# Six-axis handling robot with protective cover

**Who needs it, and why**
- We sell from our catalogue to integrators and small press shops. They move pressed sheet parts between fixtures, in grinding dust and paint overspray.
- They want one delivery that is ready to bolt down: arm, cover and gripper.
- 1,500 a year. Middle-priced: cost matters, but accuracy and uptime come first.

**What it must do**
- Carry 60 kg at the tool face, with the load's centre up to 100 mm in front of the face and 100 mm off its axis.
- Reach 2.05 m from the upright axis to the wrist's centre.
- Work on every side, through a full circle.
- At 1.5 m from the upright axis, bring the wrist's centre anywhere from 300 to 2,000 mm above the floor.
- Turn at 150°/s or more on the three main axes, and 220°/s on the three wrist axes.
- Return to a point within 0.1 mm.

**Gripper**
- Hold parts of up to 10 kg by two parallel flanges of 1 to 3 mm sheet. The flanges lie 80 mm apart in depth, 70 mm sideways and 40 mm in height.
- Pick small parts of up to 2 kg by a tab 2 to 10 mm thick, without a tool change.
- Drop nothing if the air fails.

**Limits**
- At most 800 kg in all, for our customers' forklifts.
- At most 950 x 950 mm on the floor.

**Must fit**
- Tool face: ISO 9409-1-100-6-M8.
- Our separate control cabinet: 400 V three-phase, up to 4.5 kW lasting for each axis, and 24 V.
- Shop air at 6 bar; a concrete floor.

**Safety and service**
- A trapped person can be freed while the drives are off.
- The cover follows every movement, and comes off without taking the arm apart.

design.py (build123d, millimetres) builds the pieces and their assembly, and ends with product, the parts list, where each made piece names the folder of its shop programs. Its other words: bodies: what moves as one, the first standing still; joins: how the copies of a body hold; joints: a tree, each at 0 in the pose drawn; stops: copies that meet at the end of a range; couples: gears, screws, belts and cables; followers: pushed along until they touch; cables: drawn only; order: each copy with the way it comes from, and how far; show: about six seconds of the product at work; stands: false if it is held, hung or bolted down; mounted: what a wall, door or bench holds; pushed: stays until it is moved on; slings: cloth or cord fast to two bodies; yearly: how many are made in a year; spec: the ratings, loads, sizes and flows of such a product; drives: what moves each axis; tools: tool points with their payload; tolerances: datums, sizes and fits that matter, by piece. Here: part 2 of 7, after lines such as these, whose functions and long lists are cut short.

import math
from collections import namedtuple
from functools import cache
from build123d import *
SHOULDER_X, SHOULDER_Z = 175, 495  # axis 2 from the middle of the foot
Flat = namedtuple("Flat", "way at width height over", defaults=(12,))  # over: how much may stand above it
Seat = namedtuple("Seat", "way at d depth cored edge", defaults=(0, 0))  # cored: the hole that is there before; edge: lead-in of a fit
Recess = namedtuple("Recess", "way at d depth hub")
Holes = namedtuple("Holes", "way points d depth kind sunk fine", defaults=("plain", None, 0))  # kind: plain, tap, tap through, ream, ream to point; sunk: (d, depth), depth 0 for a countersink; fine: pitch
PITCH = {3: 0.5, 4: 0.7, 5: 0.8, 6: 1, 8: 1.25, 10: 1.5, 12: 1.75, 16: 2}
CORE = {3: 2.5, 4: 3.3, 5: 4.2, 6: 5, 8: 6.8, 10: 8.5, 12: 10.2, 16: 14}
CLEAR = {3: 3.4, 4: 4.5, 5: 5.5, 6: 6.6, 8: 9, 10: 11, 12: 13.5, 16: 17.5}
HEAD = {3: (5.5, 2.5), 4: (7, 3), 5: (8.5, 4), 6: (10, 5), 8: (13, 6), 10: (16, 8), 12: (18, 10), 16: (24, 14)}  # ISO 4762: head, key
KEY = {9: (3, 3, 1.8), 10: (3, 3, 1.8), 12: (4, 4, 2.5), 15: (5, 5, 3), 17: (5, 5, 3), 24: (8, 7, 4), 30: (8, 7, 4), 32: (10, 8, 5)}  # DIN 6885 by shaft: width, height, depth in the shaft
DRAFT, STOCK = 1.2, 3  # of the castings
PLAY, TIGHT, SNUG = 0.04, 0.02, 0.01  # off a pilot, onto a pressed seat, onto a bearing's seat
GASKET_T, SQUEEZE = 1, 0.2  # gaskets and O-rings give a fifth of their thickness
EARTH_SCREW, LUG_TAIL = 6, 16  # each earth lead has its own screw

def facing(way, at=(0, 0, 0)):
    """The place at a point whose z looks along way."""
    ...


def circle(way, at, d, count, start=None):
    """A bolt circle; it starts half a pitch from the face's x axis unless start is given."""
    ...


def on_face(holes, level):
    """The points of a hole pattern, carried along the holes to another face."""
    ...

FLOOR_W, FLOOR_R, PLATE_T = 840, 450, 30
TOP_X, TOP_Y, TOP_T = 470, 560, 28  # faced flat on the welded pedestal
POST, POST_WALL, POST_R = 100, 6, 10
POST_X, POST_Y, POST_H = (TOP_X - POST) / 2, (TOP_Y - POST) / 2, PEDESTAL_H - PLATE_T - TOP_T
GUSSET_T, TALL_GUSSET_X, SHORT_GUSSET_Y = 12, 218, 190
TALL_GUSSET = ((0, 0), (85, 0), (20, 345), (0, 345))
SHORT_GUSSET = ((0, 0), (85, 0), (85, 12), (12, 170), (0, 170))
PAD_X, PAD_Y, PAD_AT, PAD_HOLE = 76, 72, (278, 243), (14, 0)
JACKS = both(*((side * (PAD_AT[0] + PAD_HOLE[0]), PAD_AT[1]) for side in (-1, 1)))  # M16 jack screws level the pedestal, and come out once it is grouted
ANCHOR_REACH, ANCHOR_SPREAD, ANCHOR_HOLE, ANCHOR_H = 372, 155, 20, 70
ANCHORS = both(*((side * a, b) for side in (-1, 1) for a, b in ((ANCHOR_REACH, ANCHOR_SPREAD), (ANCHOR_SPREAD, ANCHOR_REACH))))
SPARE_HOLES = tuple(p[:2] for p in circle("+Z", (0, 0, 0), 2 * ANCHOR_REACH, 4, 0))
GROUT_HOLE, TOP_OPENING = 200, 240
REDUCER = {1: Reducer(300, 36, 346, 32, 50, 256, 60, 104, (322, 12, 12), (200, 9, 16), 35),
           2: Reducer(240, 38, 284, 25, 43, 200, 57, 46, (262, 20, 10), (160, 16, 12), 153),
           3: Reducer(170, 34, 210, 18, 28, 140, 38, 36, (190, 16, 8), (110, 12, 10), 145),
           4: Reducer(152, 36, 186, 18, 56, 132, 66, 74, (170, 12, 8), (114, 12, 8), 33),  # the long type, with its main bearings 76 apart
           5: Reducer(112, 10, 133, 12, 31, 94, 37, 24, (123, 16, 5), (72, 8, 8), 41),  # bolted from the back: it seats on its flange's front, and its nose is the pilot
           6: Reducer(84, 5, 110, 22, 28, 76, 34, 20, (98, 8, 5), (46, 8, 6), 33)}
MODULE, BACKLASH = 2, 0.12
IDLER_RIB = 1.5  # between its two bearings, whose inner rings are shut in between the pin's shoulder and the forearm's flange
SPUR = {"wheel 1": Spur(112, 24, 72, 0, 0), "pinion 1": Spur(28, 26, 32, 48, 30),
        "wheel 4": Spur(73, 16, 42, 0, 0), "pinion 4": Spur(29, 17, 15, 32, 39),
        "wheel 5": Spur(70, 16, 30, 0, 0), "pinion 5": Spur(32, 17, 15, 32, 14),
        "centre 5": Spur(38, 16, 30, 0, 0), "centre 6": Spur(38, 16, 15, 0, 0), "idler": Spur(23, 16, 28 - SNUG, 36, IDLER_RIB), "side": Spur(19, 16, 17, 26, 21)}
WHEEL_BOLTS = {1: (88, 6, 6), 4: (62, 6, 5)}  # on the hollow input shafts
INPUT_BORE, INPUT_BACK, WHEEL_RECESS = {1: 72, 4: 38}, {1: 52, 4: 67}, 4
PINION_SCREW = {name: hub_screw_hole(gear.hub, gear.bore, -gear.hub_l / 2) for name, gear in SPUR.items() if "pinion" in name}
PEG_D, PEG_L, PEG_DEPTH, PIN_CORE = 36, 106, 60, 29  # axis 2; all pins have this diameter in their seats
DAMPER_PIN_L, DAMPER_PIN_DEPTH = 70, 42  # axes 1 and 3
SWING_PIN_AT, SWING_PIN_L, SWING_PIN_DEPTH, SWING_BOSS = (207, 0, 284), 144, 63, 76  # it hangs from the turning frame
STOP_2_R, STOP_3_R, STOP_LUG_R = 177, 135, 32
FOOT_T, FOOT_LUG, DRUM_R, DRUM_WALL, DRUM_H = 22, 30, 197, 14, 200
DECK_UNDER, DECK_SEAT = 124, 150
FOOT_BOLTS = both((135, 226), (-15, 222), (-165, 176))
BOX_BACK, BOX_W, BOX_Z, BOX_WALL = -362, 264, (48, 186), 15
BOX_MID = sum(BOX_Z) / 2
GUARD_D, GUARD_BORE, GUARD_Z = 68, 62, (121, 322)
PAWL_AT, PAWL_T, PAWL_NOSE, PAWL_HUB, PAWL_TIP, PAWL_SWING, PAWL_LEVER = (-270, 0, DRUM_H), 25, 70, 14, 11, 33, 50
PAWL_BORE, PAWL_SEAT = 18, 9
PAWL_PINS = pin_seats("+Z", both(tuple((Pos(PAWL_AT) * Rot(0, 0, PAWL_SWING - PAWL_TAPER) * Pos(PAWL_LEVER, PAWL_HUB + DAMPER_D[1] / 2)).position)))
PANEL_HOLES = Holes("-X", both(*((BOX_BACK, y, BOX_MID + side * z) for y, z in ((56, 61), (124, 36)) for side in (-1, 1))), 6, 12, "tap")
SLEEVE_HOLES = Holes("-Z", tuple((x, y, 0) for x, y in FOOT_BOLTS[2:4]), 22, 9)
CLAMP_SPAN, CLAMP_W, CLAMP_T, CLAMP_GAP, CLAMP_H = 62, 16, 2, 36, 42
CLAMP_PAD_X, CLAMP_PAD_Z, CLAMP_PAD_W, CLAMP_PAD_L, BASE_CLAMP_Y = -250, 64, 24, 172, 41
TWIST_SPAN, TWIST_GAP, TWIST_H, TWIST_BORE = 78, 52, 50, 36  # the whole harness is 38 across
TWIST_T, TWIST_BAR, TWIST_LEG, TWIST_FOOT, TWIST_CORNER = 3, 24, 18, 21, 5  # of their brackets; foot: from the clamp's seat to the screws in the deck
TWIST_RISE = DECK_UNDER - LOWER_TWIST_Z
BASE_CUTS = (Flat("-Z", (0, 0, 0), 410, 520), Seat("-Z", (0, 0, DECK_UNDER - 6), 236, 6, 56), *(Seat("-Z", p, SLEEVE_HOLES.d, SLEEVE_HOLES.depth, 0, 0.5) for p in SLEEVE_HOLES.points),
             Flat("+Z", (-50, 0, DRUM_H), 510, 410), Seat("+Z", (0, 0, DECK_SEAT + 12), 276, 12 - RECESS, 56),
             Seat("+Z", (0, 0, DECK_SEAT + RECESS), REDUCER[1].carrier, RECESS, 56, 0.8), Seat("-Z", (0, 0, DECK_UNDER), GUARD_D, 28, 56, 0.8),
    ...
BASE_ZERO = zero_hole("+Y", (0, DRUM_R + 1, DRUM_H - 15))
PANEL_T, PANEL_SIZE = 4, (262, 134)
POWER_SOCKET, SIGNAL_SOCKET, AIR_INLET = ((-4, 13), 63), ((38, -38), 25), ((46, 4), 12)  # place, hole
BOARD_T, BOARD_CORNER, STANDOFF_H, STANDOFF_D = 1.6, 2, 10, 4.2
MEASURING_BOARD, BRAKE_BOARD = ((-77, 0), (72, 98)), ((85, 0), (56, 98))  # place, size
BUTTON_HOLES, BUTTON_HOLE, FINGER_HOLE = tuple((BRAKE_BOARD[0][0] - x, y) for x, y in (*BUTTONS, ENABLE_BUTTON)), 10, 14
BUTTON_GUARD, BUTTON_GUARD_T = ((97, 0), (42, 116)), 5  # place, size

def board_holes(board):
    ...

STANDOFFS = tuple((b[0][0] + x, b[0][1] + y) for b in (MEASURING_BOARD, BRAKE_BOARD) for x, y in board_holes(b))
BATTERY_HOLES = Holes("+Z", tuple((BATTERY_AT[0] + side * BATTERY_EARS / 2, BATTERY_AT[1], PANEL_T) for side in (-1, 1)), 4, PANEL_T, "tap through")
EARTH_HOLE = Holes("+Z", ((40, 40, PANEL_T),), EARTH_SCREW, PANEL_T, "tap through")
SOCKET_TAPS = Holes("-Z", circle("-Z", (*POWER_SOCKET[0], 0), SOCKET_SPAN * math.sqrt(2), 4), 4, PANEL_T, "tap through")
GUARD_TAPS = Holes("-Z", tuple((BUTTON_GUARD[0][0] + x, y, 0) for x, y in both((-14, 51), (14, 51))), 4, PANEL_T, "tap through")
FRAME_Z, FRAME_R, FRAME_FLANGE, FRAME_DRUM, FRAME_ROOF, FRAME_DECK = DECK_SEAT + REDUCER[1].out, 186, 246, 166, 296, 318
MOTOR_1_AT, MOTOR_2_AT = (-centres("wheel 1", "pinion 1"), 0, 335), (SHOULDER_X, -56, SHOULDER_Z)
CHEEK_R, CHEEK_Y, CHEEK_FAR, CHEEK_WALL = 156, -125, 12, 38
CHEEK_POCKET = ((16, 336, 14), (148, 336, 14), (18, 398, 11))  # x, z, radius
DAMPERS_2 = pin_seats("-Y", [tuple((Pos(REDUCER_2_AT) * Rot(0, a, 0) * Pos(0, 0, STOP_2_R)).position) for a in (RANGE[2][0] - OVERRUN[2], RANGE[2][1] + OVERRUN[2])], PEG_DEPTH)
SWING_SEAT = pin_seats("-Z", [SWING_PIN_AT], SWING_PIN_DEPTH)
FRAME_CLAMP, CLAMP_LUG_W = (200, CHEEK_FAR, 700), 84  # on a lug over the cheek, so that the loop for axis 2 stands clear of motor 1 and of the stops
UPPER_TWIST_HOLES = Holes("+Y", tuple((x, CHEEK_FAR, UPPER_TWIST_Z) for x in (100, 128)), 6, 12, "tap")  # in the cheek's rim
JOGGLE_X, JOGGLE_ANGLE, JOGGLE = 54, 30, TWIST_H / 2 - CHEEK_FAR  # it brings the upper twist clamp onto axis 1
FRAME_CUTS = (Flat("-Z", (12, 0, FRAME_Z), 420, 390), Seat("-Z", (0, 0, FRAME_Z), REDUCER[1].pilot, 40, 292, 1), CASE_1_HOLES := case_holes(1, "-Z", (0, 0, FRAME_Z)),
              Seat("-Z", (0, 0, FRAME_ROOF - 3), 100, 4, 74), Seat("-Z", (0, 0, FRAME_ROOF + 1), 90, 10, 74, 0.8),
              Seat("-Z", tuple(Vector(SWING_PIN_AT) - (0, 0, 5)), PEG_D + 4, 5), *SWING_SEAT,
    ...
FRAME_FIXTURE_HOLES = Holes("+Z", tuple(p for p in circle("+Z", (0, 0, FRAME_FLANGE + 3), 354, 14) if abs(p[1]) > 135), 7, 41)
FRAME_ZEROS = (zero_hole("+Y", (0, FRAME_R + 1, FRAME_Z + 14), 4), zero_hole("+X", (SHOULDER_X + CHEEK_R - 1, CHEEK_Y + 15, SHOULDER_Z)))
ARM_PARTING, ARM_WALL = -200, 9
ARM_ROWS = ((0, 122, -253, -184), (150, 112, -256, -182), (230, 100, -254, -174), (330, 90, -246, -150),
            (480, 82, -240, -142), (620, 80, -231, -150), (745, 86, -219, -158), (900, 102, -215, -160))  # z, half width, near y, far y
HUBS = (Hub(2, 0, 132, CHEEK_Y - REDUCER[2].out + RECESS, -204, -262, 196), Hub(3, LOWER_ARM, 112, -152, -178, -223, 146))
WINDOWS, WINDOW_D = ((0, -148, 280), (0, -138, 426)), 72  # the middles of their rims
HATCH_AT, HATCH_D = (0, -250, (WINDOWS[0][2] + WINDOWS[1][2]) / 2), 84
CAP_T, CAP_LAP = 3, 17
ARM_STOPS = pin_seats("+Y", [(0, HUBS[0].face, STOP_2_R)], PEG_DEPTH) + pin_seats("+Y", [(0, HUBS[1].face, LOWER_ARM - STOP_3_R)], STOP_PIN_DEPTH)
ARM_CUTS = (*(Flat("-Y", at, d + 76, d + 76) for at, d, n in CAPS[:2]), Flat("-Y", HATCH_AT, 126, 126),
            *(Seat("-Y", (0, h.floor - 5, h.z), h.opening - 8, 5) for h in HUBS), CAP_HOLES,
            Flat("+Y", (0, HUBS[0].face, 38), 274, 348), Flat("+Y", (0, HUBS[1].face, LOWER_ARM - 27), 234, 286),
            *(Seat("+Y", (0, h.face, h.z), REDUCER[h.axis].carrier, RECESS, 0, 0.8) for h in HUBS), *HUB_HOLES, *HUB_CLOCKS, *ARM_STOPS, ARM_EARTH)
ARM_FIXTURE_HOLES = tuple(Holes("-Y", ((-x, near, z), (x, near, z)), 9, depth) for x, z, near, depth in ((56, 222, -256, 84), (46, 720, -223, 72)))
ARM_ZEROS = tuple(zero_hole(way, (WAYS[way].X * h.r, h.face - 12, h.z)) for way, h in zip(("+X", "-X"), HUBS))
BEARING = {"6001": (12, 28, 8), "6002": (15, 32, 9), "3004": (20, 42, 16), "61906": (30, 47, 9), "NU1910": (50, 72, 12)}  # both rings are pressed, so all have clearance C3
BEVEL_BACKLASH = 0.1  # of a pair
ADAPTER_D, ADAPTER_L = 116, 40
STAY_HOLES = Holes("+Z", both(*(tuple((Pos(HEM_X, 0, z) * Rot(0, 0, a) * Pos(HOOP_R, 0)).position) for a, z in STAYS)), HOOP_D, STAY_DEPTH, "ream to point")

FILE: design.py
SKIRT_ROWS = [  # z, then (x, y) round the near half
    (452, [(-452, -52), (-292, -174), (-231, -184), (-174, -207), (-10, -256), (165, -259), (214, -85)]),
    (490, [(-455, -56), (-393, -162), (-241, -190), (-184, -227), (-11, -268), (166, -254), (210, -84)]),
    (530, [(-457, -60), (-423, -156), (-236, -182), (-172, -222), (-10, -263), (160, -242), (228, -80)]),
    (590, [(-456, -60), (-420, -145), (-223, -162), (-160, -208), (-10, -261), (163, -222), (262, -81)]),
    (648, [(-393, -60), (-365, -123), (-215, -142), (-147, -208), (-10, -263), (165, -219), (264, -82)]),
    (668, [(-309, -55), (-280, -107), (-199, -137), (-136, -212), (-5, -263), (161, -221), (264, -81)]),
    (690, [(-270, -45), (-225, -108), (-184, -162), (-130, -217), (0, -262), (158, -222), (265, -83)]),
    (710, [(-237, -40), (-214, -113), (-171, -176), (-111, -223), (18, -258), (170, -209), (263, -80)]),
]
SHOULDER_ROWS = [  # z, then (x, y)
    (713, [(-219, 101), (-220, -101), (-130, -211), (9, -258), (106, -242), (184, -198), (246, -121), (276, 0), (229, 148), (85, 249), (-91, 234)]),
    (800, [(-258, 104), (-238, -100), (-120, -185), (13, -255), (130, -272), (226, -256), (274, -140), (278, 0), (228, 144), (75, 216), (-101, 198)]),
    (870, [(-245, 100), (-213, -95), (-108, -171), (35, -263), (170, -278), (295, -272), (326, -150), (318, 5), (236, 180), (100, 222), (-92, 170)]),
    (945, [(-246, 100), (-219, -96), (-98, -169), (32, -268), (170, -268), (318, -269), (343, -150), (337, 5), (251, 193), (110, 232), (-89, 164)]),
    (1035, [(-177, 63), (-200, -92), (-90, -128), (43, -266), (170, -286), (300, -266), (318, -150), (312, 5), (249, 150), (80, 185), (-84, 150)]),
    (1070, [(-68, 36), (-30, -87), (24, -152), (53, -257), (170, -282), (294, -264), (312, -155), (298, 0), (240, 122), (94, 155), (-10, 135)]),
    (1115, [(-28, 16), (8, -88), (49, -167), (69, -249), (170, -276), (285, -259), (310, -160), (286, -13), (222, 88), (115, 125), (24, 95)]),
    (1190, [(-16, -1), (-15, -104), (37, -172), (75, -248), (168, -272), (272, -256), (304, -160), (258, -38), (206, 66), (115, 100), (20, 70)]),
    (1310, [(-26, -20), (-24, -112), (27, -181), (74, -246), (162, -267), (258, -250), (298, -160), (246, -60), (190, 30), (100, 70), (15, 45)]),
    (1450, [(-40, -36), (-48, -118), (9, -186), (72, -242), (156, -260), (241, -241), (262, -160), (221, -80), (164, -21), (92, 7), (15, 5)]),
    (1585, [(-44, -43), (-59, -120), (-2, -191), (70, -238), (150, -250), (230, -234), (246, -160), (208, -93), (158, -33), (90, -2), (10, -1)]),
]
HOOD_ROWS = [  # (x, y, z), from the level seam over the elbow to the upright seam
    [(-73, 9, 1740), (-74, -114, 1742), (-20, -175, 1741), (37, -222, 1740), (145, -238, 1720), (251, -230, 1700), (252, -161, 1692), (177, -93, 1697), (111, 37, 1723), (82, 88, 1737), (2, 75, 1743)],
    [(-91, 54, 1901), (-100, -100, 1891), (-44, -169, 1879), (13, -227, 1860), (150, -235, 1810), (278, -228, 1764), (284, -151, 1750), (258, -49, 1730), (153, 130, 1784), (76, 163, 1819), (-8, 146, 1871)],
    [(-89, 60, 2018), (-116, -84, 2014), (-27, -144, 2024), (61, -230, 1955), (175, -230, 1850), (292, -221, 1800), (317, -130, 1774), (292, -29, 1758), (209, 146, 1797), (122, 181, 1880), (8, 155, 1981)],
    [(-41, 78, 2109), (-51, -90, 2117), (12, -147, 2117), (124, -243, 1992), (200, -237, 1870), (305, -205, 1815), (335, -120, 1778), (310, -25, 1772), (247, 137, 1800), (170, 195, 1915), (54, 160, 2077)],
    [(56, 64, 2283), (85, -62, 2288), (113, -151, 2204), (196, -250, 1999), (236, -238, 1884), (326, -194, 1822), (355, -112, 1771), (322, -20, 1770), (280, 121, 1804), (231, 180, 1928), (142, 173, 2163)],
    [(199, 66, 2205), (248, -61, 2204), (245, -145, 2123), (277, -229, 1980), (288, -221, 1880), (351, -176, 1820), (379, -104, 1773), (352, -14, 1764), (315, 105, 1805), (295, 160, 1921), (250, 168, 2112)],
    [(381, 59, 2080), (409, -50, 2053), (377, -130, 2007), (352, -174, 1936), (346, -179, 1864), (380, -150, 1808), (400, -95, 1757), (374, -10, 1739), (350, 96, 1794), (347, 138, 1901), (366, 135, 2015)],
    [(423, 31, 1956), (454, -35, 1960), (437, -89, 1926), (414, -124, 1887), (406, -136, 1835), (414, -120, 1785), (427, -78, 1741), (411, -10, 1722), (395, 73, 1767), (400, 99, 1850), (413, 75, 1923)],
    [(500, 25, 1890), (510, -25, 1891), (500, -63, 1860), (492, -85, 1820), (487, -93, 1775), (488, -80, 1723), (495, -49, 1683), (496, -6, 1663), (487, 48, 1700), (486, 75, 1775), (496, 65, 1851)],
]
SLEEVE_ROWS = [  # x, then (y, z)
    (580, [(26, 1843), (-27, 1848), (-60, 1809), (-69, 1765), (-68, 1715), (-53, 1664), (-29, 1625), (-5, 1611), (33, 1643), (60, 1720), (55, 1796)]),
    (630, [(23, 1799), (-22, 1803), (-54, 1774), (-67, 1735), (-66, 1688), (-50, 1640), (-25, 1607), (-5, 1595), (32, 1623), (58, 1693), (55, 1763)]),
    (680, [(21, 1759), (-22, 1764), (-51, 1741), (-64, 1705), (-64, 1660), (-49, 1612), (-26, 1583), (-5, 1571), (33, 1599), (58, 1665), (53, 1730)]),
    (725, [(22, 1737), (-21, 1735), (-48, 1712), (-60, 1680), (-62, 1640), (-50, 1599), (-31, 1568), (-4, 1552), (37, 1587), (58, 1645), (50, 1704)]),
    (770, [(20, 1706), (-20, 1706), (-45, 1684), (-58, 1655), (-60, 1620), (-51, 1585), (-34, 1556), (-3, 1541), (41, 1574), (58, 1625), (48, 1678)]),
    (826, [(19, 1673), (-18, 1670), (-40, 1650), (-52, 1623), (-54, 1592), (-47, 1564), (-29, 1539), (1, 1531), (43, 1558), (55, 1605), (41, 1647)]),
]
WRIST_ANGLES = sorted([*range(0, 360, 24), 228])  # from the closure; the odd one follows the edge of the far cheek
WRIST_ROWS = [  # along the forearm, the angle of the closure, then the radii at those angles
    (660, 250, [102, 103, 95, 83, 71, 63, 63, 62, 59, 58, 58, 59, 62, 66, 69, 78]),
    (700, 242, [83, 90, 88, 78, 72, 76, 68, 52, 46, 49, 53, 53, 60, 68, 70, 86]),
    (735, 228, [73, 72, 75, 72, 80, 101, 100, 56, 47, 49, 46, 45, 58, 72, 81, 90]),
    (764, 205, [100, 80, 73, 86, 88, 131, 151, 133, 75, 52, 51, 53, 57, 76, 108, 106]),
    (810, 175, [115, 114, 91, 96, 89, 104, 144, 168, 141, 102, 84, 63, 58, 62, 103, 116]),
    (860, 163, [116, 110, 98, 83, 79, 90, 120, 160, 152, 127, 96, 73, 63, 65, 85, 118]),
    (915, 155, [119, 112, 124, 98, 90, 96, 113, 163, 148, 155, 133, 97, 68, 69, 75, 111]),
    (965, 149, [123, 113, 124, 112, 102, 104, 112, 164, 149, 165, 161, 121, 85, 61, 84, 117]),
    (1005, 144, [121, 110, 118, 110, 104, 104, 106, 146, 153, 159, 151, 120, 72, 63, 60, 96]),
    (1040, 139, [86, 102, 98, 88, 91, 92, 94, 99, 134, 135, 121, 93, 77, 76, 76, 82]),
]
CUFF_ROWS = [  # likewise
    (1064, 139, [72, 90, 85, 77, 83, 84, 86, 82, 115, 116, 103, 80, 73, 71, 82, 81]),
    (1090, 139, [73, 76, 76, 74, 78, 80, 80, 77, 91, 93, 84, 79, 74, 83, 85, 76]),
]
# An elastic band gathers the cuff on the adapter, which turns in it; the tool's two lines come out under the band.
GATHERS = ((9, 70, 3), (17, 69, 5), (22, 66, 5), (25, 61, 4), (27, ADAPTER_D / 2 + 0.3, 0), (33, ADAPTER_D / 2 + 0.3, 0))  # from the tool flange, radius, height of the pleats
PLEATS, LINES_OUT, LINES_R, LINES_SPAN = 13, 215, 72, 56  # the lines' angle round the adapter, and the radius and angle of the bulge over them
RING_POINTS = {  # points from each corner of a row to the next
    "skirt": [5, 10, 6, 10, 11, 11, 9, 5, 5, 5, 3, 5, 4, 3],
    "shoulder": [7, 10, 10, 9, 9, 8, 8, 6, 5, 4, 4],
    "hood": [7, 10, 10, 9, 9, 8, 8, 6, 5, 4, 4],
    "sleeve": [4, 4, 4, 4, 4, 4, 4, 4, 5, 4, 4],
    "wrist": [4, 4, 4, 4, 4, 4, 4, 4, 4, 3, 4, 4, 4, 4, 4, 4],
    "cuff": [4, 4, 4, 4, 4, 4, 4, 4, 4, 3, 4, 4, 4, 4, 4, 4],
}
FOLDS = {  # start, middle, end, height, half width
    "skirt": [
        ((-402, -129, 625), (-365, -165, 538), (-323, -175, 476), 7, 14), ((-379, -136, 625), (-273, -167, 559), (-148, -235, 515), 8, 15),
        ((-309, -175, 515), (-240, -189, 502), (-152, -237, 502), 8, 13), ((-351, -158, 464), (-269, -180, 464), (-155, -237, 491), 7, 12),
        ((-229, -140, 646), (-184, -195, 576), (-98, -251, 515), 9, 14), ((-134, -213, 688), (-106, -237, 576), (44, -266, 491), 8, 14),
        ((-110, -221, 720), (22, -259, 617), (150, -233, 560), 11, 17), ((-123, -233, 560), (-27, -264, 515), (117, -261, 476), 6, 13),
        ((162, -222, 576), (242, -141, 590), (263, 60, 616), 10, 15), ((178, -237, 502), (225, -115, 530), (228, 38, 530), 9, 13),
        ((190, -220, 464), (210, -67, 482), (210, 121, 458), 8, 13), ((246, -96, 560), (210, 87, 482), (213, 88, 452), 10, 14),
        ((167, -213, 657), (150, -233, 560), (157, -258, 469), -5, 10), ((176, -208, 617), (237, -150, 624), (264, -37, 677), 7, 14),
    ],
    "shoulder": [
        ((-199, -105, 1009), (16, -256, 861), (149, -219, 720), 14, 18), ((-199, -99, 1026), (-47, -201, 987), (127, -269, 959), 8, 15),
        ((-180, -107, 1030), (42, -266, 1025), (175, -273, 989), 7, 15), ((-199, -111, 988), (-158, -155, 828), (-47, -247, 720), 7, 16),
        ((-34, -222, 972), (80, -269, 913), (196, -277, 858), 5, 18), ((245, -210, 1529), (260, -252, 1274), (256, -272, 986), 7, 12),
        ((259, -276, 1014), (233, -276, 870), (149, -219, 720), 7, 12), ((241, -247, 1402), (247, -263, 1196), (237, -273, 984), -5, 11),
        ((339, -169, 969), (330, -234, 917), (237, -276, 884), 6, 16), ((335, -50, 911), (272, -55, 761), (243, -119, 720), 8, 16),
        ((273, 43, 808), (273, 1, 720), (260, -81, 720), 6, 14), ((298, -113, 1158), (314, -119, 1051), (340, -183, 959), -8, 14),
        ((180, -249, 1568), (130, -258, 1450), (1, -156, 1316), 7, 14), ((225, -238, 1569), (169, -262, 1413), (11, -155, 1255), 8, 14),
        ((245, -217, 1516), (204, -260, 1363), (77, -249, 1180), 8, 15), ((112, -248, 1566), (73, -242, 1472), (-7, -159, 1378), 5, 13),
        ((271, -178, 1408), (277, -230, 1297), (275, -256, 1170), 6, 12), ((288, -170, 1355), (297, -191, 1240), (304, -231, 1075), 6, 13),
        ((246, -174, 1578), (261, -179, 1448), (300, -161, 1275), 5, 12), ((206, -265, 1272), (155, -272, 1164), (112, -279, 1054), 4, 15),
        ((36, 1, 1545), (-17, -10, 1416), (-23, -117, 1309), 7, 22), ((129, -7, 1493), (44, 21, 1315), (56, -215, 1172), 8, 23),
        ((216, -34, 1333), (181, 30, 1194), (82, 189, 962), 6, 21),
    ],
    "hood": [
        ((-46, -155, 1716), (26, -229, 1862), (107, -236, 1961), 5, 14), ((-91, -113, 2004), (-23, -146, 2037), (64, -220, 2022), 10, 18),
        ((73, -228, 2009), (50, -229, 1939), (20, -228, 1862), -6, 16), ((303, -212, 1974), (353, -174, 1875), (407, -110, 1767), 7, 14),
        ((341, -175, 1975), (392, -137, 1932), (456, -59, 1940), 7, 13), ((343, -150, 2021), (398, -118, 1983), (437, -33, 1993), 7, 13),
        ((348, -102, 2087), (402, -80, 2042), (433, -46, 2003), 6, 12), ((364, -165, 1913), (421, -122, 1869), (479, -47, 1915), 8, 13),
        ((395, -143, 1837), (458, -96, 1857), (490, -14, 1908), 7, 13), ((411, -119, 1780), (484, -91, 1812), (516, -35, 1883), 6, 13),
        ((499, -14, 1899), (530, -68, 1825), (560, -72, 1774), 8, 13), ((425, -87, 1747), (508, -82, 1735), (577, -64, 1799), 7, 13),
        ((436, -48, 1720), (515, -65, 1693), (580, -64, 1692), 8, 12), ((251, -175, 1682), (289, -203, 1773), (360, -161, 1805), 8, 12),
        ((130, -115, 2245), (120, -190, 2143), (86, -224, 2040), 4, 16), ((246, -232, 1736), (247, -222, 1671), (239, -222, 1607), 5, 13),
        ((75, -136, 2213), (27, -155, 2123), (-49, -128, 2056), 4, 15), ((62, -230, 1913), (203, -249, 1999), (335, -187, 1955), 7, 12),
        ((186, 192, 1922), (292, 151, 1872), (431, 61, 1918), 8, 21), ((499, -14, 1899), (469, 76, 1824), (500, 72, 1771), 8, 21),
    ],
    "sleeve": [
        ((623, -29, 1806), (638, -66, 1724), (649, -51, 1633), 8, 13), ((664, -38, 1768), (706, -60, 1699), (746, -55, 1604), 8, 13),
        ((754, -2, 1717), (770, -56, 1662), (826, -52, 1578), 8, 12), ((768, -24, 1705), (824, -48, 1638), (826, -54, 1600), 6, 12),
        ((605, -51, 1652), (700, -39, 1589), (806, -33, 1547), 6, 12), ((712, -21, 1742), (745, -54, 1687), (787, -56, 1599), -4, 12),
        ((593, 48, 1805), (589, 59, 1719), (617, 31, 1628), 8, 21), ((629, 53, 1766), (664, 57, 1694), (713, 40, 1597), 8, 21),
        ((740, 38, 1715), (731, 57, 1656), (801, 46, 1573), 8, 20),
    ],
    "wrist": [
        ((791, -54, -64), (874, -84, -55), (957, -69, -83), 6, 12), ((937, -76, -73), (1020, -72, -72), (1040, -71, -54), 7, 12),
        ((775, -104, 22), (807, -97, 51), (832, -65, 78), 5, 11), ((919, -112, -4), (979, -116, -36), (1040, -80, -37), -3, 16),
        ((918, -98, 68), (938, -101, 69), (959, -101, 71), 6, 11), ((836, -68, -58), (905, -99, -42), (1000, -92, -62), -4, 9),
    ],
    "cuff": [
        ((1066, -80, 22), (1078, -74, 20), (1090, -72, 18), 4, 9), ((1066, -72, -30), (1078, -70, -26), (1090, -70, -22), 4, 9),
    ],
}


# ======== Features
UP = (Align.CENTER, Align.CENTER, Align.MIN)
DOWN = (Align.CENTER, Align.CENTER, Align.MAX)


def outline(points, radius=0, plane=Plane.XY):
    """A face through the points, with all corners rounded, or those whose point names a radius."""
    with BuildSketch(plane) as sketch:
        with BuildLine():
            Polyline(*(p[:2] for k, p in enumerate(points) if math.dist(p[:2], points[k - 1][:2]) > 1e-6), close=True)
        make_face()
        for x, y, r in (p for p in points if len(p) == 3):
            fillet(sketch.vertices().sort_by_distance((x, y, 0))[0], r)
        if radius:
            fillet(sketch.vertices(), radius)
    return sketch.sketch


def belt(circles, plane=Plane.XY):
    """The face that a band round the circles (x, y, radius) encloses."""
    lines = []
    for a in circles:
        for b in circles:
            if (gap := math.dist(a[:2], b[:2])) > abs(a[2] - b[2]):
                angle = (math.atan2(b[1] - a[1], b[0] - a[0]) - math.acos((a[2] - b[2]) / gap)) % math.tau
                reach = lambda c: c[0] * math.cos(angle) + c[1] * math.sin(angle) + c[2]
                if all(reach(c) < reach(a) + 1e-6 for c in circles):
                    lines.append((angle, a, b))
    lines.sort()
    on = lambda c, angle: (c[0] + c[2] * math.cos(angle), c[1] + c[2] * math.sin(angle))
    with BuildSketch(plane) as sketch:
        with BuildLine():
            for (angle, a, b), (then, _, _) in zip(lines, lines[1:] + lines[:1]):
                Line(on(a, angle), on(b, angle))
                ThreePointArc(on(b, angle), on(b, angle + (then - angle) % math.tau / 2), on(b, then))
        make_face()
    return sketch.sketch


def turned(*profile):
    """The solid that a profile of (radius, z) sweeps about z."""
    with BuildPart() as part:
        revolve(outline(profile, plane=Plane.XZ), Axis.Z)
    return part.part


def stepped(outside, inside=(), edge=0.5):
    """A turned profile from steps (diameter, from z, to z) that follow each other upward, with its end edges chamfered."""
    def side(steps, way):
        points = [(d / 2, z) for d, *span in steps for z in span]
        (r0, z0), (r1, z1) = points[0], points[-1]
        return [(r0 - way * edge, z0), (r0, z0 + edge), *points[1:-1], (r1, z1 - edge), (r1 - way * edge, z1)]
    return (*side(outside, 1), *(side(inside, -1)[::-1] if inside else ((0, outside[-1][2]), (0, outside[0][1]))))


def ring(d, bore, z0, z1):
    return turned((bore / 2, z0), (d / 2, z0), (d / 2, z1), (bore / 2, z1))


def face_groove(seal, z, way=-1):
    """An O-ring's groove in the face at z, sunk toward way."""
    middle, width = seal.bore + seal.cord, 1.35 * seal.cord
    return ring(middle + width, middle - width, z, z + way * (1 - SQUEEZE) * seal.cord)


def groove_d(bore, seal):
    """The bottom of an O-ring's groove in a pilot."""
    return bore - 2 * (1 - SQUEEZE) * seal.cord


def cutters(feature):
    """The solids that a machined feature takes away."""
    if isinstance(feature, Flat):
        return [facing(feature.way, feature.at) * Pos(-feature.width / 2, -feature.height / 2) * Solid.make_box(feature.width, feature.height, feature.over)]
    r, depth = feature.d / 2, feature.depth
    if isinstance(feature, Recess):
        return [facing(feature.way, feature.at) * ring(feature.d, feature.hub, -depth, 0)]
    if isinstance(feature, Seat):
        return [facing(feature.way, feature.at) * turned((0, 0), (r + feature.edge, 0), (r, -feature.edge), (r, -depth), (0, -depth))]
    mouth = [(feature.sunk[0] / 2, 0), (feature.sunk[0] / 2, -feature.sunk[1]), (r, -feature.sunk[1] or r - feature.sunk[0] / 2)] if feature.sunk else [(r, 0)]
    floor = [(0, -depth - r * math.tan(math.radians(31)) * (feature.kind == "ream to point"))]
    if feature.kind == "tap":
        core, deep = CORE[feature.d] / 2, depth + 2 * PITCH[feature.d]
        floor = [(core, -depth), (core, -deep), (0, -deep - core * math.tan(math.radians(20)))]
    tool = turned((0, 0), *mouth, (r, -depth), *floor)
    return [facing(feature.way, p) * tool for p in feature.points]


def cut(*features):
    """Machines the features into the part that is being built."""
    for feature in features:
        add(cutters(feature), mode=Mode.SUBTRACT)


def block(x, y, z, radius=0, about=Axis.Z):
    """A box between two values on each axis, with the edges along one axis rounded."""
    box = Pos(min(x), min(y), min(z)) * Solid.make_box(*(abs(b - a) for a, b in (x, y, z)))
    return box.fillet(radius, box.edges().filter_by(about)) if radius else box


def drafted(shape, plane, below, above, radius=0):
    """A cast body: shape(inset, plane) gives its outline, which shrinks by the draft on both sides of the parting."""
    levels = [level for level in (-below, 0, above)] if below and above else [-below, above]
    body = Solid.make_loft([shape(abs(level) * math.tan(math.radians(DRAFT)), plane.offset(level)).wire() for level in levels], ruled=True)
    if radius:
        ends = body.edges().filter_by(lambda e: all(abs(abs(plane.to_local_coords(e @ t).Z - (above - below) / 2) - (above + below) / 2) < 1e-4 and abs(plane.to_local_coords(e @ t).Z) > 1 for t in (0, 1)))
        body = body.fillet(radius, ends)
    return body


def belted(circles):
    return lambda inset, plane: belt([(x, y, r - inset) for x, y, r in circles], plane)


def boxed(a, b, r):
    return belted([(u, v, r) for u in (a[0] + r, a[1] - r) for v in (b[0] + r, b[1] - r)])


def slab(low, high, reach, plane, draft=DRAFT):
    """A cast slab between low and high on the plane's y, which thins by the draft to both sides along the plane's x."""
    more = reach * math.tan(math.radians(draft))
    with BuildPart() as part:
        extrude(outline([(-reach, low), (0, low - more), (reach, low), (reach, high), (0, high + more), (-reach, high)], plane=plane), 1000, both=True)
    return part.part


def boss(way, at, d, height, radius=0):
    """A cast boss or core print: d across at its face, growing by the draft toward its root."""
    body = turned((0, 0), (d / 2, 0), (d / 2 + height * math.tan(math.radians(1.5 * DRAFT)), -height), (0, -height))
    return facing(way, at) * (body.fillet(radius, [body.edges().sort_by(Axis.Z)[-1]]) if radius else body)


def key_slot(d, z0, z1):
    """The keyway of a hub, DIN 6885."""
    w, h, deep = KEY[d]
    return block((0, d / 2 - deep + h + 0.2), (-w / 2, w / 2), (z0, z1))


def key_on(d, z0, z1, tight=0):
    w, h, deep = KEY[d]
    return block((d / 2 - deep, d / 2 - deep + h), (-(w + tight) / 2, (w + tight) / 2), (z0, z1))


def keyway(slot):
    """The keyway of a shaft, DIN 6885."""
    w, _, deep = KEY[slot.shaft]
    with BuildPart() as part:
        extrude(belt([(0, slot.start, w / 2), (0, slot.end, w / 2)], Plane.YZ.offset(slot.shaft / 2 - deep)), deep + 1, (1, 0, 0))
    return part.part


def plate(face, thickness, holes=(), features=()):
    """A flat piece on z = 0; holes are (places, diameter)."""
    with BuildPart() as part:
        extrude(face, thickness, (0, 0, 1))
        for places, d in holes:
            with Locations(*places):
                Cylinder(d / 2, thickness, align=UP, mode=Mode.SUBTRACT)
        cut(*features)
    return part.part


def oblong(w, h, radius=0, at=(0, 0)):
    return outline([(at[0] + a * w / 2, at[1] + b * h / 2) for a, b in ((-1, -1), (1, -1), (1, 1), (-1, 1))], radius)


def disc(d):
    return Face(Wire.make_circle(d / 2))


def flat_circle(d, count):
    return [p[:2] for p in circle("+Z", (0, 0, 0), d, count)]


def half_tooth(radius, pitch_r, thickness):
    """Half the angle that an involute tooth of 20 degrees spans at a radius."""
    involute = lambda angle: math.tan(angle) - angle
    base = pitch_r * math.cos(math.radians(20))
    return thickness / (2 * pitch_r) + involute(math.radians(20)) - involute(math.acos(min(base / radius, 1)))


def spur_face(teeth):
    """The outline of a spur gear with a tooth on +x."""
    r = MODULE * teeth / 2
    root, tip, step = r - 1.25 * MODULE, r + MODULE, math.tau / teeth
    foot = max(r * math.cos(math.radians(20)), root + 0.35 * MODULE)
    flank = [(q, half_tooth(q, r, (math.pi * MODULE - BACKLASH) / 2)) for q in (foot, (foot + tip) / 2, tip)]
    toe = flank[0][1] + 0.2 * MODULE / root
    edges = []
    for k in range(teeth):
        at = lambda q, angle: (q * math.cos(k * step + angle), q * math.sin(k * step + angle))
        up, down = [at(q, -a) for q, a in flank], [at(q, a) for q, a in flank[::-1]]
        edges += [Edge.make_line(at(root, -toe), up[0]), Edge.make_three_point_arc(*up), Edge.make_line(up[-1], down[0]), Edge.make_three_point_arc(*down),
                  Edge.make_line(down[-1], at(root, toe)), Edge.make_line(at(root, toe), at(root, step - toe))]
    return Face(Wire(edges))


def cone(gear, height, share=1):
    """(radius, z) of a point on a bevel gear whose apex is the origin: height above the pitch cone at the heel, and its share of the way from the apex."""
    angle, length = math.atan2(gear.teeth, gear.mate), gear.module * math.hypot(gear.teeth, gear.mate) / 2
    return share * (length * math.sin(angle) + height * math.cos(angle)), share * (length * math.cos(angle) - height * math.sin(angle))


def toe_share(gear):
    return 1 - 2 * gear.face / (gear.module * math.hypot(gear.teeth, gear.mate))


def bevel_gap(gear):
    """One side of a tooth gap on the back cone, as (across, height): the flank from above the tip, then the round root to the middle."""
    r = gear.module * gear.teeth / 2 / math.cos(math.atan2(gear.teeth, gear.mate))
    thickness = gear.module * (math.pi / 2 + 2 * gear.shift * math.tan(math.radians(20))) - BEVEL_BACKLASH / 2
    top, foot = r + gear.module * (1.1 + gear.shift), max(r + gear.module * (gear.shift - 0.85), r * math.cos(math.radians(20)))
    spots = [(q, math.pi * gear.module / (2 * r) - half_tooth(q, r, thickness)) for q in (top, (top + foot) / 2, foot)]
    flank = Edge.make_three_point_arc(*((q * math.sin(a), q * math.cos(a) - r) for q, a in spots))
    end = flank @ 1
    return flank, Edge.make_tangent_arc(end, flank % 1, (-end.X, end.Y)).trim(0, 0.5)


def bevel_rim(gear):
    """The toothed rim's corners in section: under the toe, toe tip, heel tip, under the heel."""
    tip, under = gear.module * (1 + gear.shift), (bevel_gap(gear)[1] @ 1).Y - 0.5
    return [tuple(round(v, 2) for v in cone(gear, h, share)) for h, share in ((under, toe_share(gear)), (tip, toe_share(gear)), (tip, 1), (under, 1))]


def bevel_gaps(gear):
    """All tooth gaps of a straight bevel gear with a tooth on +x."""
    flank, root = bevel_gap(gear)
    wires = []
    for share in (toe_share(gear) - 0.03, 1.04):
        at = lambda p, side: (cone(gear, p.Y, share)[0], side * p.X * share, cone(gear, p.Y, share)[1])
        wires.append(Wire([Edge.make_three_point_arc(*(at(flank @ t, 1) for t in (0, 0.5, 1))), Edge.make_three_point_arc(at(root @ 0, 1), at(root @ 1, 0), at(root @ 0, -1)),
                           Edge.make_three_point_arc(*(at(flank @ t, -1) for t in (1, 0.5, 0))), Edge.make_three_point_arc(at(flank @ 0, -1), at(Vector(0, 2 * gear.module), 0), at(flank @ 0, 1))]))
    gap = Solid.make_loft(wires, ruled=True)
    return [Rot(0, 0, 360 * (k + 0.5) / gear.teeth) * gap for k in range(gear.teeth)]


def meshed(mate, mate_teeth, place, teeth, point):
    """The place, turned about its z so that the gear there meshes with its mate at the pitch point."""
    a, b = ((p.inverse() * Pos(point)).position for p in (mate, place))
    runs = [(p * Pos(-v.Y, v.X)).position - p.position for p, v in ((mate, a), (place, b))]
    phase = 0.5 + math.copysign(1, runs[0].dot(runs[1])) * math.atan2(a.Y, a.X) * mate_teeth / math.tau
    return place * Rot(0, 0, (math.degrees(math.atan2(b.Y, b.X)) - 360 * phase / teeth) % (360 / teeth))


def spur_on(mate, mate_name, place, name):
    """The place of a spur gear, turned to mesh with its mate."""
    teeth = SPUR[mate_name].teeth, SPUR[name].teeth
    return meshed(mate, teeth[0], place, teeth[1], mate.position + (place.position - mate.position) * (teeth[0] / sum(teeth)))


def eased(values, counts, closed):
    """Points on a curve through values that never overshoots them, counts[k] of them from each to the next."""
    n, out = len(values), []
    rates = [[(b - a) / counts[k] for a, b in zip(values[k], values[(k + 1) % n])] for k in range(len(counts))]
    pairs = zip([rates[-1], *rates], rates) if closed else zip([rates[0], *rates], [*rates, rates[-1]])
    slopes = [[2 * p * q / (p + q) if p * q > 0 else 0 for p, q in zip(*pair)] for pair in pairs]
    for k, h in enumerate(counts):
        for t in (i / h for i in range(h)):
            out.append([(1 + 2 * t) * (1 - t) ** 2 * a + t * (1 - t) ** 2 * h * p + t * t * (3 - 2 * t) * b + t * t * (t - 1) * h * q
                        for a, b, p, q in zip(values[k], values[(k + 1) % n], slopes[k], slopes[(k + 1) % n])])
    return out if closed else [*out, list(values[-1])]


# ======== Pedestal
TOP_TAPS = Holes("+Z", tuple((x, y, TOP_T) for x, y in FOOT_BOLTS), 16, TOP_T, "tap through")
TOP_EARTH = Holes("+Z", ((-215, 158, TOP_T),), EARTH_SCREW, 10, "tap")
TOP_SEATS = Holes("+Z", on_face(SLEEVE_HOLES, TOP_T), SLEEVE_HOLES.d, 7, "ream to point")
FLOOR_HOLES = Holes("+Z", tuple((x, y, PLATE_T) for x, y in ANCHORS + SPARE_HOLES + JACKS), ANCHOR_HOLE, PLATE_T)

JACK_TAP = Holes("+Z", ((*PAD_HOLE, GUSSET_T),), 16, GUSSET_T, "tap through")
RAIL_L = {"post": POST_H, "short": TOP_X - 2 * POST, "long": TOP_Y - 2 * POST}
GUIDE_SLEEVE = stepped([(SLEEVE_HOLES.d - PLAY, 0, 15)], [(CLEAR[16], 0, 15)])


def make_floor_plate():
    return plate(oblong(FLOOR_W, FLOOR_W) & disc(2 * FLOOR_R), PLATE_T, [([(0, 0)], GROUT_HOLE)], [FLOOR_HOLES])


def make_top_plate():
    return plate(oblong(TOP_X, TOP_Y, 5), TOP_T, [([(0, 0)], TOP_OPENING)], [TOP_TAPS, TOP_SEATS, TOP_EARTH])


def square_tube(length):
    with BuildPart() as tube:
        with BuildSketch():
            RectangleRounded(POST, POST, POST_R)
            RectangleRounded(POST - 2 * POST_WALL, POST - 2 * POST_WALL, POST_R - POST_WALL, mode=Mode.SUBTRACT)
        extrude(amount=length / 2, both=True)
    return tube.part


def make_post():
    return square_tube(RAIL_L["post"])


def make_short_rail():
    return square_tube(RAIL_L["short"])


def make_long_rail():
    return square_tube(RAIL_L["long"])


def make_tall_gusset():
    return plate(outline(TALL_GUSSET), GUSSET_T)


def make_short_gusset():
    return plate(outline(SHORT_GUSSET), GUSSET_T)


def make_levelling_pad():
    return plate(oblong(PAD_X, PAD_Y, 8), GUSSET_T, features=[JACK_TAP])


def make_guide_sleeve():
    return turned(*GUIDE_SLEEVE)


# ======== Base
def base_body():
    """The outside as cast, parted at y = 0."""
    with BuildPart() as body:
        extrude(belt([*((x, y, FOOT_LUG) for x, y in FOOT_BOLTS), (0, 0, DRUM_R + 6)]), 60, both=True)
        add(slab(-1.2, FOOT_T + 2, 257, Plane.YZ, 1), mode=Mode.INTERSECT)
        add(turned((0, 10), (DRUM_R + 5, 10), (DRUM_R + 5, 30), (DRUM_R, 44), (DRUM_R, DRUM_H + STOCK + 1), (0, DRUM_H + STOCK + 1)))
        add(drafted(boxed((BOX_BACK - 5, -110), (BOX_Z[0] - 3, BOX_Z[1] + 3), 8), Plane.XZ, BOX_W / 2, BOX_W / 2, 3))
        add(drafted(boxed((-290, -156), (BOX_Z[1] - 20, DRUM_H + STOCK + 0.8), 4), Plane.XZ, 98, 98))
    return body.part


def base_core():
    """The rooms under and over the deck and in the box, with their prints."""
    r, inner = DRUM_R - DRUM_WALL, BOX_W / 2 - BOX_WALL
    with BuildPart() as core:
        add(drafted(boxed((BOX_BACK - 55, -100), (BOX_Z[0] + BOX_WALL - 2, BOX_Z[1] - BOX_WALL + 2), 14), Plane.XZ, inner, inner, 8))
        add(ring(2 * DRUM_R + 2, 0, DECK_UNDER - 16, DRUM_H), mode=Mode.SUBTRACT)
        extrude(Pos(CLAMP_PAD_X, 0, CLAMP_PAD_Z) * oblong(CLAMP_PAD_W, CLAMP_PAD_L, 4), 5, (0, 0, -1), taper=-30, mode=Mode.SUBTRACT)
        add([boss("-Z", (x, y, DRUM_H - DAMPER_PIN_DEPTH - 6), d, 30) for (x, y, _), d in ((PAWL_AT, 24), *((pin.at, 2 * STOP_LUG_R) for pin in PAWL_PINS))], mode=Mode.SUBTRACT)
        revolve(outline([(0, -65), (r, -40), (r, DECK_UNDER - 3, 12), (29, DECK_UNDER - 3), (29, DECK_SEAT + 9), (134, DECK_SEAT + 9), (146, DECK_SEAT - 10, 8),
                         (r, DECK_SEAT - 10, 8), (r, DRUM_H + STOCK), (DRUM_R + 0.5, DRUM_H + STOCK), (DRUM_R + 0.5, DRUM_H + 40),
                         (0, DRUM_H + 65)], plane=Plane.XZ), Axis.Z)
    return core.part


def casting(body, core, features):
    with BuildPart() as part:
        add(body)
        if core:
            add(core, mode=Mode.SUBTRACT)
        cut(*features)
    return part.part


def make_base():
    return casting(base_body(), base_core(), (*BASE_CUTS, BASE_ZERO, STAY_HOLES))


CABLE_GUARD = stepped([(GUARD_D + 6, GUARD_Z[0], DECK_UNDER), (GUARD_D + 4 * TIGHT, DECK_UNDER, DECK_SEAT), (GUARD_D - PLAY, DECK_SEAT, GUARD_Z[1])], [(GUARD_BORE, *GUARD_Z)], 1)
PAWL_BUSH = stepped([(PAWL_BORE - 2 * PLAY, -PAWL_SEAT, PAWL_T + 0.3), (26, PAWL_T + 0.3, PAWL_T + 4)], [(CLEAR[10], -PAWL_SEAT, PAWL_T + 4)])
PAWL_HOLE = Holes("+Z", ((0, 0, PAWL_T),), PAWL_BORE, PAWL_T, "ream")
PANEL_SCREWS = tuple((y, z - BOX_MID) for _, y, z in PANEL_HOLES.points)


def make_cable_guard():
    return turned(*CABLE_GUARD)


def make_stop_pawl():
    return plate(belt([(PAWL_NOSE, 0, PAWL_TIP), (0, 0, PAWL_HUB)]), PAWL_T, features=[PAWL_HOLE])


def make_pawl_bush():
    return turned(*PAWL_BUSH)


def make_connector_plate():
    holes = [(PANEL_SCREWS, CLEAR[6]), (STANDOFFS, STANDOFF_D), (BUTTON_HOLES, BUTTON_HOLE), *(([at], d) for at, d in (POWER_SOCKET, SIGNAL_SOCKET, AIR_INLET))]
    return plate(oblong(*PANEL_SIZE, 6), PANEL_T, holes, [BATTERY_HOLES, EARTH_HOLE, GUARD_TAPS, SOCKET_TAPS])


def guard_layer(thickness, *holes):
    return plate(oblong(*BUTTON_GUARD[1], 4, BUTTON_GUARD[0]), thickness, [([p[:2] for p in GUARD_TAPS.points], CLEAR[4]), *holes])


def make_button_membrane():
    return guard_layer(GASKET_T)


def make_button_guard():
    return guard_layer(BUTTON_GUARD_T, (BUTTON_HOLES, FINGER_HOLE))


def make_plate_gasket():
    return plate(oblong(*PANEL_SIZE, 6) - oblong(PANEL_SIZE[0] - 28, PANEL_SIZE[1] - 26, 8), GASKET_T, [(PANEL_SCREWS, CLEAR[6])])


def circuit_board(board):
    return plate(oblong(*board[1], BOARD_CORNER), BOARD_T, [(board_holes(board), 3.2)])


def make_measuring_board():
    return circuit_board(MEASURING_BOARD)


def make_brake_release_board():
    return circuit_board(BRAKE_BOARD)


# ======== Turning frame
def frame_body():
    """The outside as cast, parted at y = 0: flange, drum, motor pad, and the shoulder cheek with the boss of the swing pin and the lug of the harness clamp."""
    cheek = [(SHOULDER_X, SHOULDER_Z, CHEEK_R), *((pin.at[0], pin.at[2], STOP_LUG_R + 2) for pin in DAMPERS_2), (10, 262, 30), (146, 262, 34)]
    x, z = SWING_PIN_AT[0], SWING_PIN_AT[2] - STOCK
    notch = boxed((FRAME_R - 8, x + SWING_BOSS), (FRAME_Z, z), 8)  # the room that the pin bends in
    with BuildPart() as body:
        add(ring(2 * FRAME_DRUM, 0, FRAME_Z + 10, FRAME_DECK + 30) & slab(FRAME_Z, FRAME_DECK, 190, Plane.YZ))
        add(turned((FRAME_DRUM - 16, FRAME_DECK + 6), (FRAME_DRUM + 2, FRAME_DECK - 12), (FRAME_DRUM + 2, FRAME_DECK + 6)), mode=Mode.SUBTRACT)
        add(ring(2 * FRAME_R, 0, FRAME_Z - 20, FRAME_DECK) & slab(FRAME_Z - 2, FRAME_FLANGE, 190, Plane.YZ))
        with Locations((MOTOR_1_AT[0] + 5, 0, FRAME_FLANGE)):
            Cylinder(50, FRAME_DECK - FRAME_FLANGE, align=UP)
        add(drafted(belted(cheek), Plane.XZ, CHEEK_FAR, STOCK - CHEEK_Y, 5) - drafted(lambda inset, plane: notch(-inset, plane), Plane.XZ, 2 * CHEEK_FAR, 10 - CHEEK_Y))
        add(drafted(boxed((MOTOR_1_AT[0] - 92, MOTOR_1_AT[0] + 92), (FRAME_DECK - 16, MOTOR_1_AT[2] + 4), 6), Plane.XZ, 91, 91, 3))
        add(drafted(boxed((x - SWING_BOSS / 2, x + SWING_BOSS / 2), (z - 1, z + SWING_PIN_DEPTH + 14), 6), Plane.XZ, SWING_BOSS / 2, SWING_BOSS / 2, 4))
        add(drafted(boxed([FRAME_CLAMP[0] + side * CLAMP_LUG_W / 2 for side in (-1, 1)], (SHOULDER_Z, FRAME_CLAMP[2] + 12), 8), Plane.XZ, CHEEK_FAR, CHEEK_FAR, 2))
    return body.part


def frame_core():
    """The gear room, the cable way, the pockets of reducer 2 and motor 2, that between the cheek's ribs, and the seats of the stops, with their prints."""
    with BuildPart() as core:
        add(turned((0, FRAME_Z - 70), (146, FRAME_Z - 50), (146, FRAME_ROOF - 1, 20), (37, FRAME_ROOF - 1), (37, 690), (0, 700)))
        add(Pos(MOTOR_1_AT[0], 0) * turned((0, FRAME_Z + 42), (35, FRAME_Z + 42), (35, MOTOR_1_AT[2] + 40), (0, MOTOR_1_AT[2] + 45)))
        add(facing("+Y", (SHOULDER_X, 0, SHOULDER_Z)) * turned((0, 70), (121, 70), (124, 0), (123, MOTOR_2_AT[1] + STOCK, 2.5), (52, MOTOR_2_AT[1] + STOCK), (52, CHEEK_Y + 37),
                                                                 (116, CHEEK_Y + 37, 4), (113, CHEEK_Y - 50), (0, CHEEK_Y - 50)))
        add(drafted(belted(CHEEK_POCKET), Plane.XZ, 80, -CHEEK_Y - CHEEK_WALL))
        add([facing(seat.way, seat.at) * turned((0, 45), (PIN_CORE / 2 - 1, 43), (PIN_CORE / 2, STOCK), (PIN_CORE / 2, STOCK - seat.depth), (0, STOCK - seat.depth))
             for seat in (*SWING_SEAT, *DAMPERS_2)])
    return core.part


def make_turning_frame():
    return casting(frame_body(), frame_core(), (*FRAME_CUTS, FRAME_FIXTURE_HOLES, *FRAME_ZEROS))


def spur_bores(name):
    gear = SPUR[name]
    seat, half = gear.width - WHEEL_RECESS, gear.width / 2
    inside = {"wheel 1": [(gear.bore, 0, seat), (REDUCER[1].sun, seat, gear.width)],
              "wheel 4": [(gear.bore, 0, seat - 9), (BEARING["61906"][1] - SNUG, seat - 9, seat), (REDUCER[4].sun, seat, gear.width)],
              "idler": [(gear.bore, -IDLER_RIB, half - IDLER_RIB), (24.5, half - IDLER_RIB, half), (gear.bore, half, gear.width)]}
    return inside.get(name, [(gear.bore, -gear.hub_l, gear.width)])


def spur_profile(name):
    """The turned blank of a spur gear."""
    gear = SPUR[name]
    return stepped([(gear.hub, -gear.hub_l, 0)] * bool(gear.hub) + [(MODULE * (gear.teeth + 2), 0, gear.width)], spur_bores(name))


def wheel_holes(axis):
    pcd, count, m = WHEEL_BOLTS[axis]
    return Holes("-Z", circle("-Z", (0, 0, 0), pcd, count), CLEAR[m], SPUR[f"wheel {axis}"].width - WHEEL_RECESS, "plain", (HEAD[m][0] + 1, m) if axis == 4 else None)


def spur_gear(name):
    gear = SPUR[name]
    with BuildPart() as part:
        add(turned(*spur_profile(name)))
        extrude(disc(MODULE * (gear.teeth + 6)) - spur_face(gear.teeth), gear.width, (0, 0, 1), mode=Mode.SUBTRACT)
        if gear.bore in KEY:
            add(key_slot(gear.bore, -gear.hub_l, gear.width), mode=Mode.SUBTRACT)
        elif "wheel" in name:
            cut(wheel_holes(int(name[-1])))
        if name in PINION_SCREW:
            cut(PINION_SCREW[name])
    return part.part


def make_axis_1_wheel():
    return spur_gear("wheel 1")


def make_axis_1_pinion():
    return spur_gear("pinion 1")


def hat_clamp(span, gap, height):
    end, half = span / 2 + 8, gap / 2
    with BuildPart() as clamp:
        with BuildSketch(Plane.XZ):
            with BuildLine():
                FilletPolyline([(x, z + CLAMP_T / 2) for x, z in ((-end, 0), (-half, 0), (-half, height), (half, height), (half, 0), (end, 0))], radius=1.5 * CLAMP_T)
            trace(line_width=CLAMP_T)
        extrude(amount=CLAMP_W / 2, both=True)
        with GridLocations(span, 0, 2, 1):
            Hole(CLEAR[6] / 2)
    return clamp.part


def make_harness_clamp():
    return hat_clamp(CLAMP_SPAN, CLAMP_GAP, CLAMP_H)


def make_twist_clamp():
    return hat_clamp(TWIST_SPAN, TWIST_GAP, TWIST_H)


TWIST_SCREWS = tuple((side * TWIST_SPAN / 2, 0) for side in (-1, 1))
TWIST_BEND_Y, TWIST_TOE = TWIST_RISE - 2 * TWIST_T, TWIST_FOOT + TWIST_LEG / 2  # where the legs' bend begins, and where the feet end


def twist_fork(end, corner=0):
    """The lower bracket's bar with its two legs, which stand on either side of the cable guard's mouth."""
    outer, inner, tip = (TWIST_SPAN + TWIST_LEG) / 2, (TWIST_SPAN - TWIST_LEG) / 2, (end, corner) if corner else (end,)
    half = [(outer, -TWIST_BAR / 2, TWIST_CORNER), (outer, *tip), (inner, *tip), (inner, TWIST_BAR / 2, TWIST_CORNER)]
    return outline([*half, *((-x, *rest) for x, *rest in half[::-1])])


def make_lower_twist_bracket():
    """The clamp sits under z = 0, and the feet are bent up."""
    foot = outline([(-TWIST_LEG / 2, 2 * TWIST_T), (TWIST_LEG / 2, 2 * TWIST_T), (TWIST_LEG / 2, TWIST_TOE, TWIST_CORNER), (-TWIST_LEG / 2, TWIST_TOE, TWIST_CORNER)])
    with BuildPart() as bracket:
        add(plate(twist_fork(TWIST_BEND_Y), TWIST_T, [(TWIST_SCREWS, CLEAR[6])]))
        revolve(bracket.faces().group_by(Axis.Y)[-1], Axis((0, TWIST_BEND_Y, 2 * TWIST_T), (1, 0, 0)), 90)
        add([Pos(x, TWIST_RISE) * Rot(90, 0, 0) * plate(foot, TWIST_T, [([(0, TWIST_FOOT)], CLEAR[6])]) for x, _ in TWIST_SCREWS])
    return bracket.part


TWIST_STRAP_X = (-(TWIST_SPAN + TWIST_LEG) / 2, UPPER_TWIST_HOLES.points[1][0] + TWIST_BAR / 2)
JOGGLE_END = JOGGLE_X + JOGGLE / math.tan(math.radians(JOGGLE_ANGLE))


def make_upper_twist_bracket():
    """A strap from the cheek to axis 1; the clamp sits under z = 0."""
    start, end = TWIST_STRAP_X
    with BuildPart() as bracket:
        with BuildSketch(Plane.XZ):
            with BuildLine():
                FilletPolyline([(x, z + TWIST_T / 2) for x, z in ((start, 0), (JOGGLE_X, 0), (JOGGLE_END, -JOGGLE), (end, -JOGGLE))], radius=1.5 * TWIST_T)
            trace(line_width=TWIST_T)
        extrude(amount=TWIST_BAR / 2, both=True)
        corners = bracket.edges().filter_by(Axis.Z).group_by(Axis.X)
        fillet(corners[0] + corners[-1], TWIST_CORNER)
        with Locations(*TWIST_SCREWS, *((x, 0) for x, _, _ in UPPER_TWIST_HOLES.points)):
            Hole(CLEAR[6] / 2)
    return bracket.part


# ======== Lower arm
def arm_beam(wall):
    """The beam between the hubs, or with a wall the room in it; its sections are full ovals, widest at the parting."""
    sections = []
    for z, half, near, far in eased(ARM_ROWS, [round((b[0] - a[0]) / 60) for a, b in zip(ARM_ROWS, ARM_ROWS[1:])], False):
        edges = []
        for side, y in ((-1, near + wall), (1, far - wall)):
            w, h = side * (half - wall), y - ARM_PARTING
            lean = side * abs(h) * math.tan(math.radians(DRAFT))
            poles = [(w, 0), (w - lean, 0.6 * h), (0.88 * w, h), (0.4 * w, h), (-0.4 * w, h), (-0.88 * w, h), (lean - w, 0.6 * h), (-w, 0)]
            edges.append(Edge.make_bspline([(x, ARM_PARTING + v, z) for x, v in poles], [0, 0, 0, 0, 1, 2, 3, 4, 5, 5, 5, 5], 3))
        sections.append(Wire(edges))
    return Solid.make_loft(sections)


def arm_body():
    with BuildPart() as body:
        add(arm_beam(0))
        for hub, stop in zip(HUBS, ARM_STOPS):
            near, far = hub.outer - STOCK, hub.face + STOCK
            add(facing("+Y", (0, 0, hub.z)) * Rot(0, 0, 90 if hub.z == 0 else -90) * turned((0, near), (hub.r - 10, near), (hub.r - 3, near + 8), (hub.r, ARM_PARTING), (hub.r - 2, far), (0, far)))
            add(boss("+Y", (0, far, stop.at[2]), 2 * STOP_LUG_R + 2, far - ARM_PARTING))
        add(boss("-Y", Vector(HATCH_AT) - (0, STOCK, 0), HATCH_D + 2 * CAP_LAP, 36))
        add([boss("+Y", at, WINDOW_D + 2 * ARM_WALL, 45) for at in WINDOWS])
    return body.part


def arm_core():
    """The room in beam and hubs, with prints through the three caps and the two cable windows."""
    with BuildPart() as core:
        add(arm_beam(ARM_WALL))
        add([boss("-Y", Vector(stop.at) - (0, stop.depth + 12, 0), 2 * STOP_LUG_R, stop.depth + 12) for stop in ARM_STOPS], mode=Mode.SUBTRACT)
        for hub in HUBS:
            add(facing("+Y", (0, hub.floor - STOCK, hub.z)) * ring(2 * hub.r - 16, 0, 0, 60), mode=Mode.SUBTRACT)
            add(boss("-Y", (0, hub.outer - 40, hub.z), hub.opening - 4, hub.floor - STOCK - hub.outer + 40))
        add(boss("-Y", Vector(HATCH_AT) - (0, 40, 0), HATCH_D - 3, 70))
        add([boss("+Y", Vector(at) + (0, 33, 0), WINDOW_D - 3, 80) for at in WINDOWS])
    return core.part


def make_lower_arm():
    return casting(arm_body(), arm_core(), ARM_CUTS + ARM_FIXTURE_HOLES + ARM_ZEROS)


CLAMP_HOLES = Holes("+Z", circle("+Z", (0, 0, CAP_T), CLAMP_SPAN, 2, 0), CLEAR[6], CAP_T)
PIN_SEAT = PEG_D + 2 * TIGHT
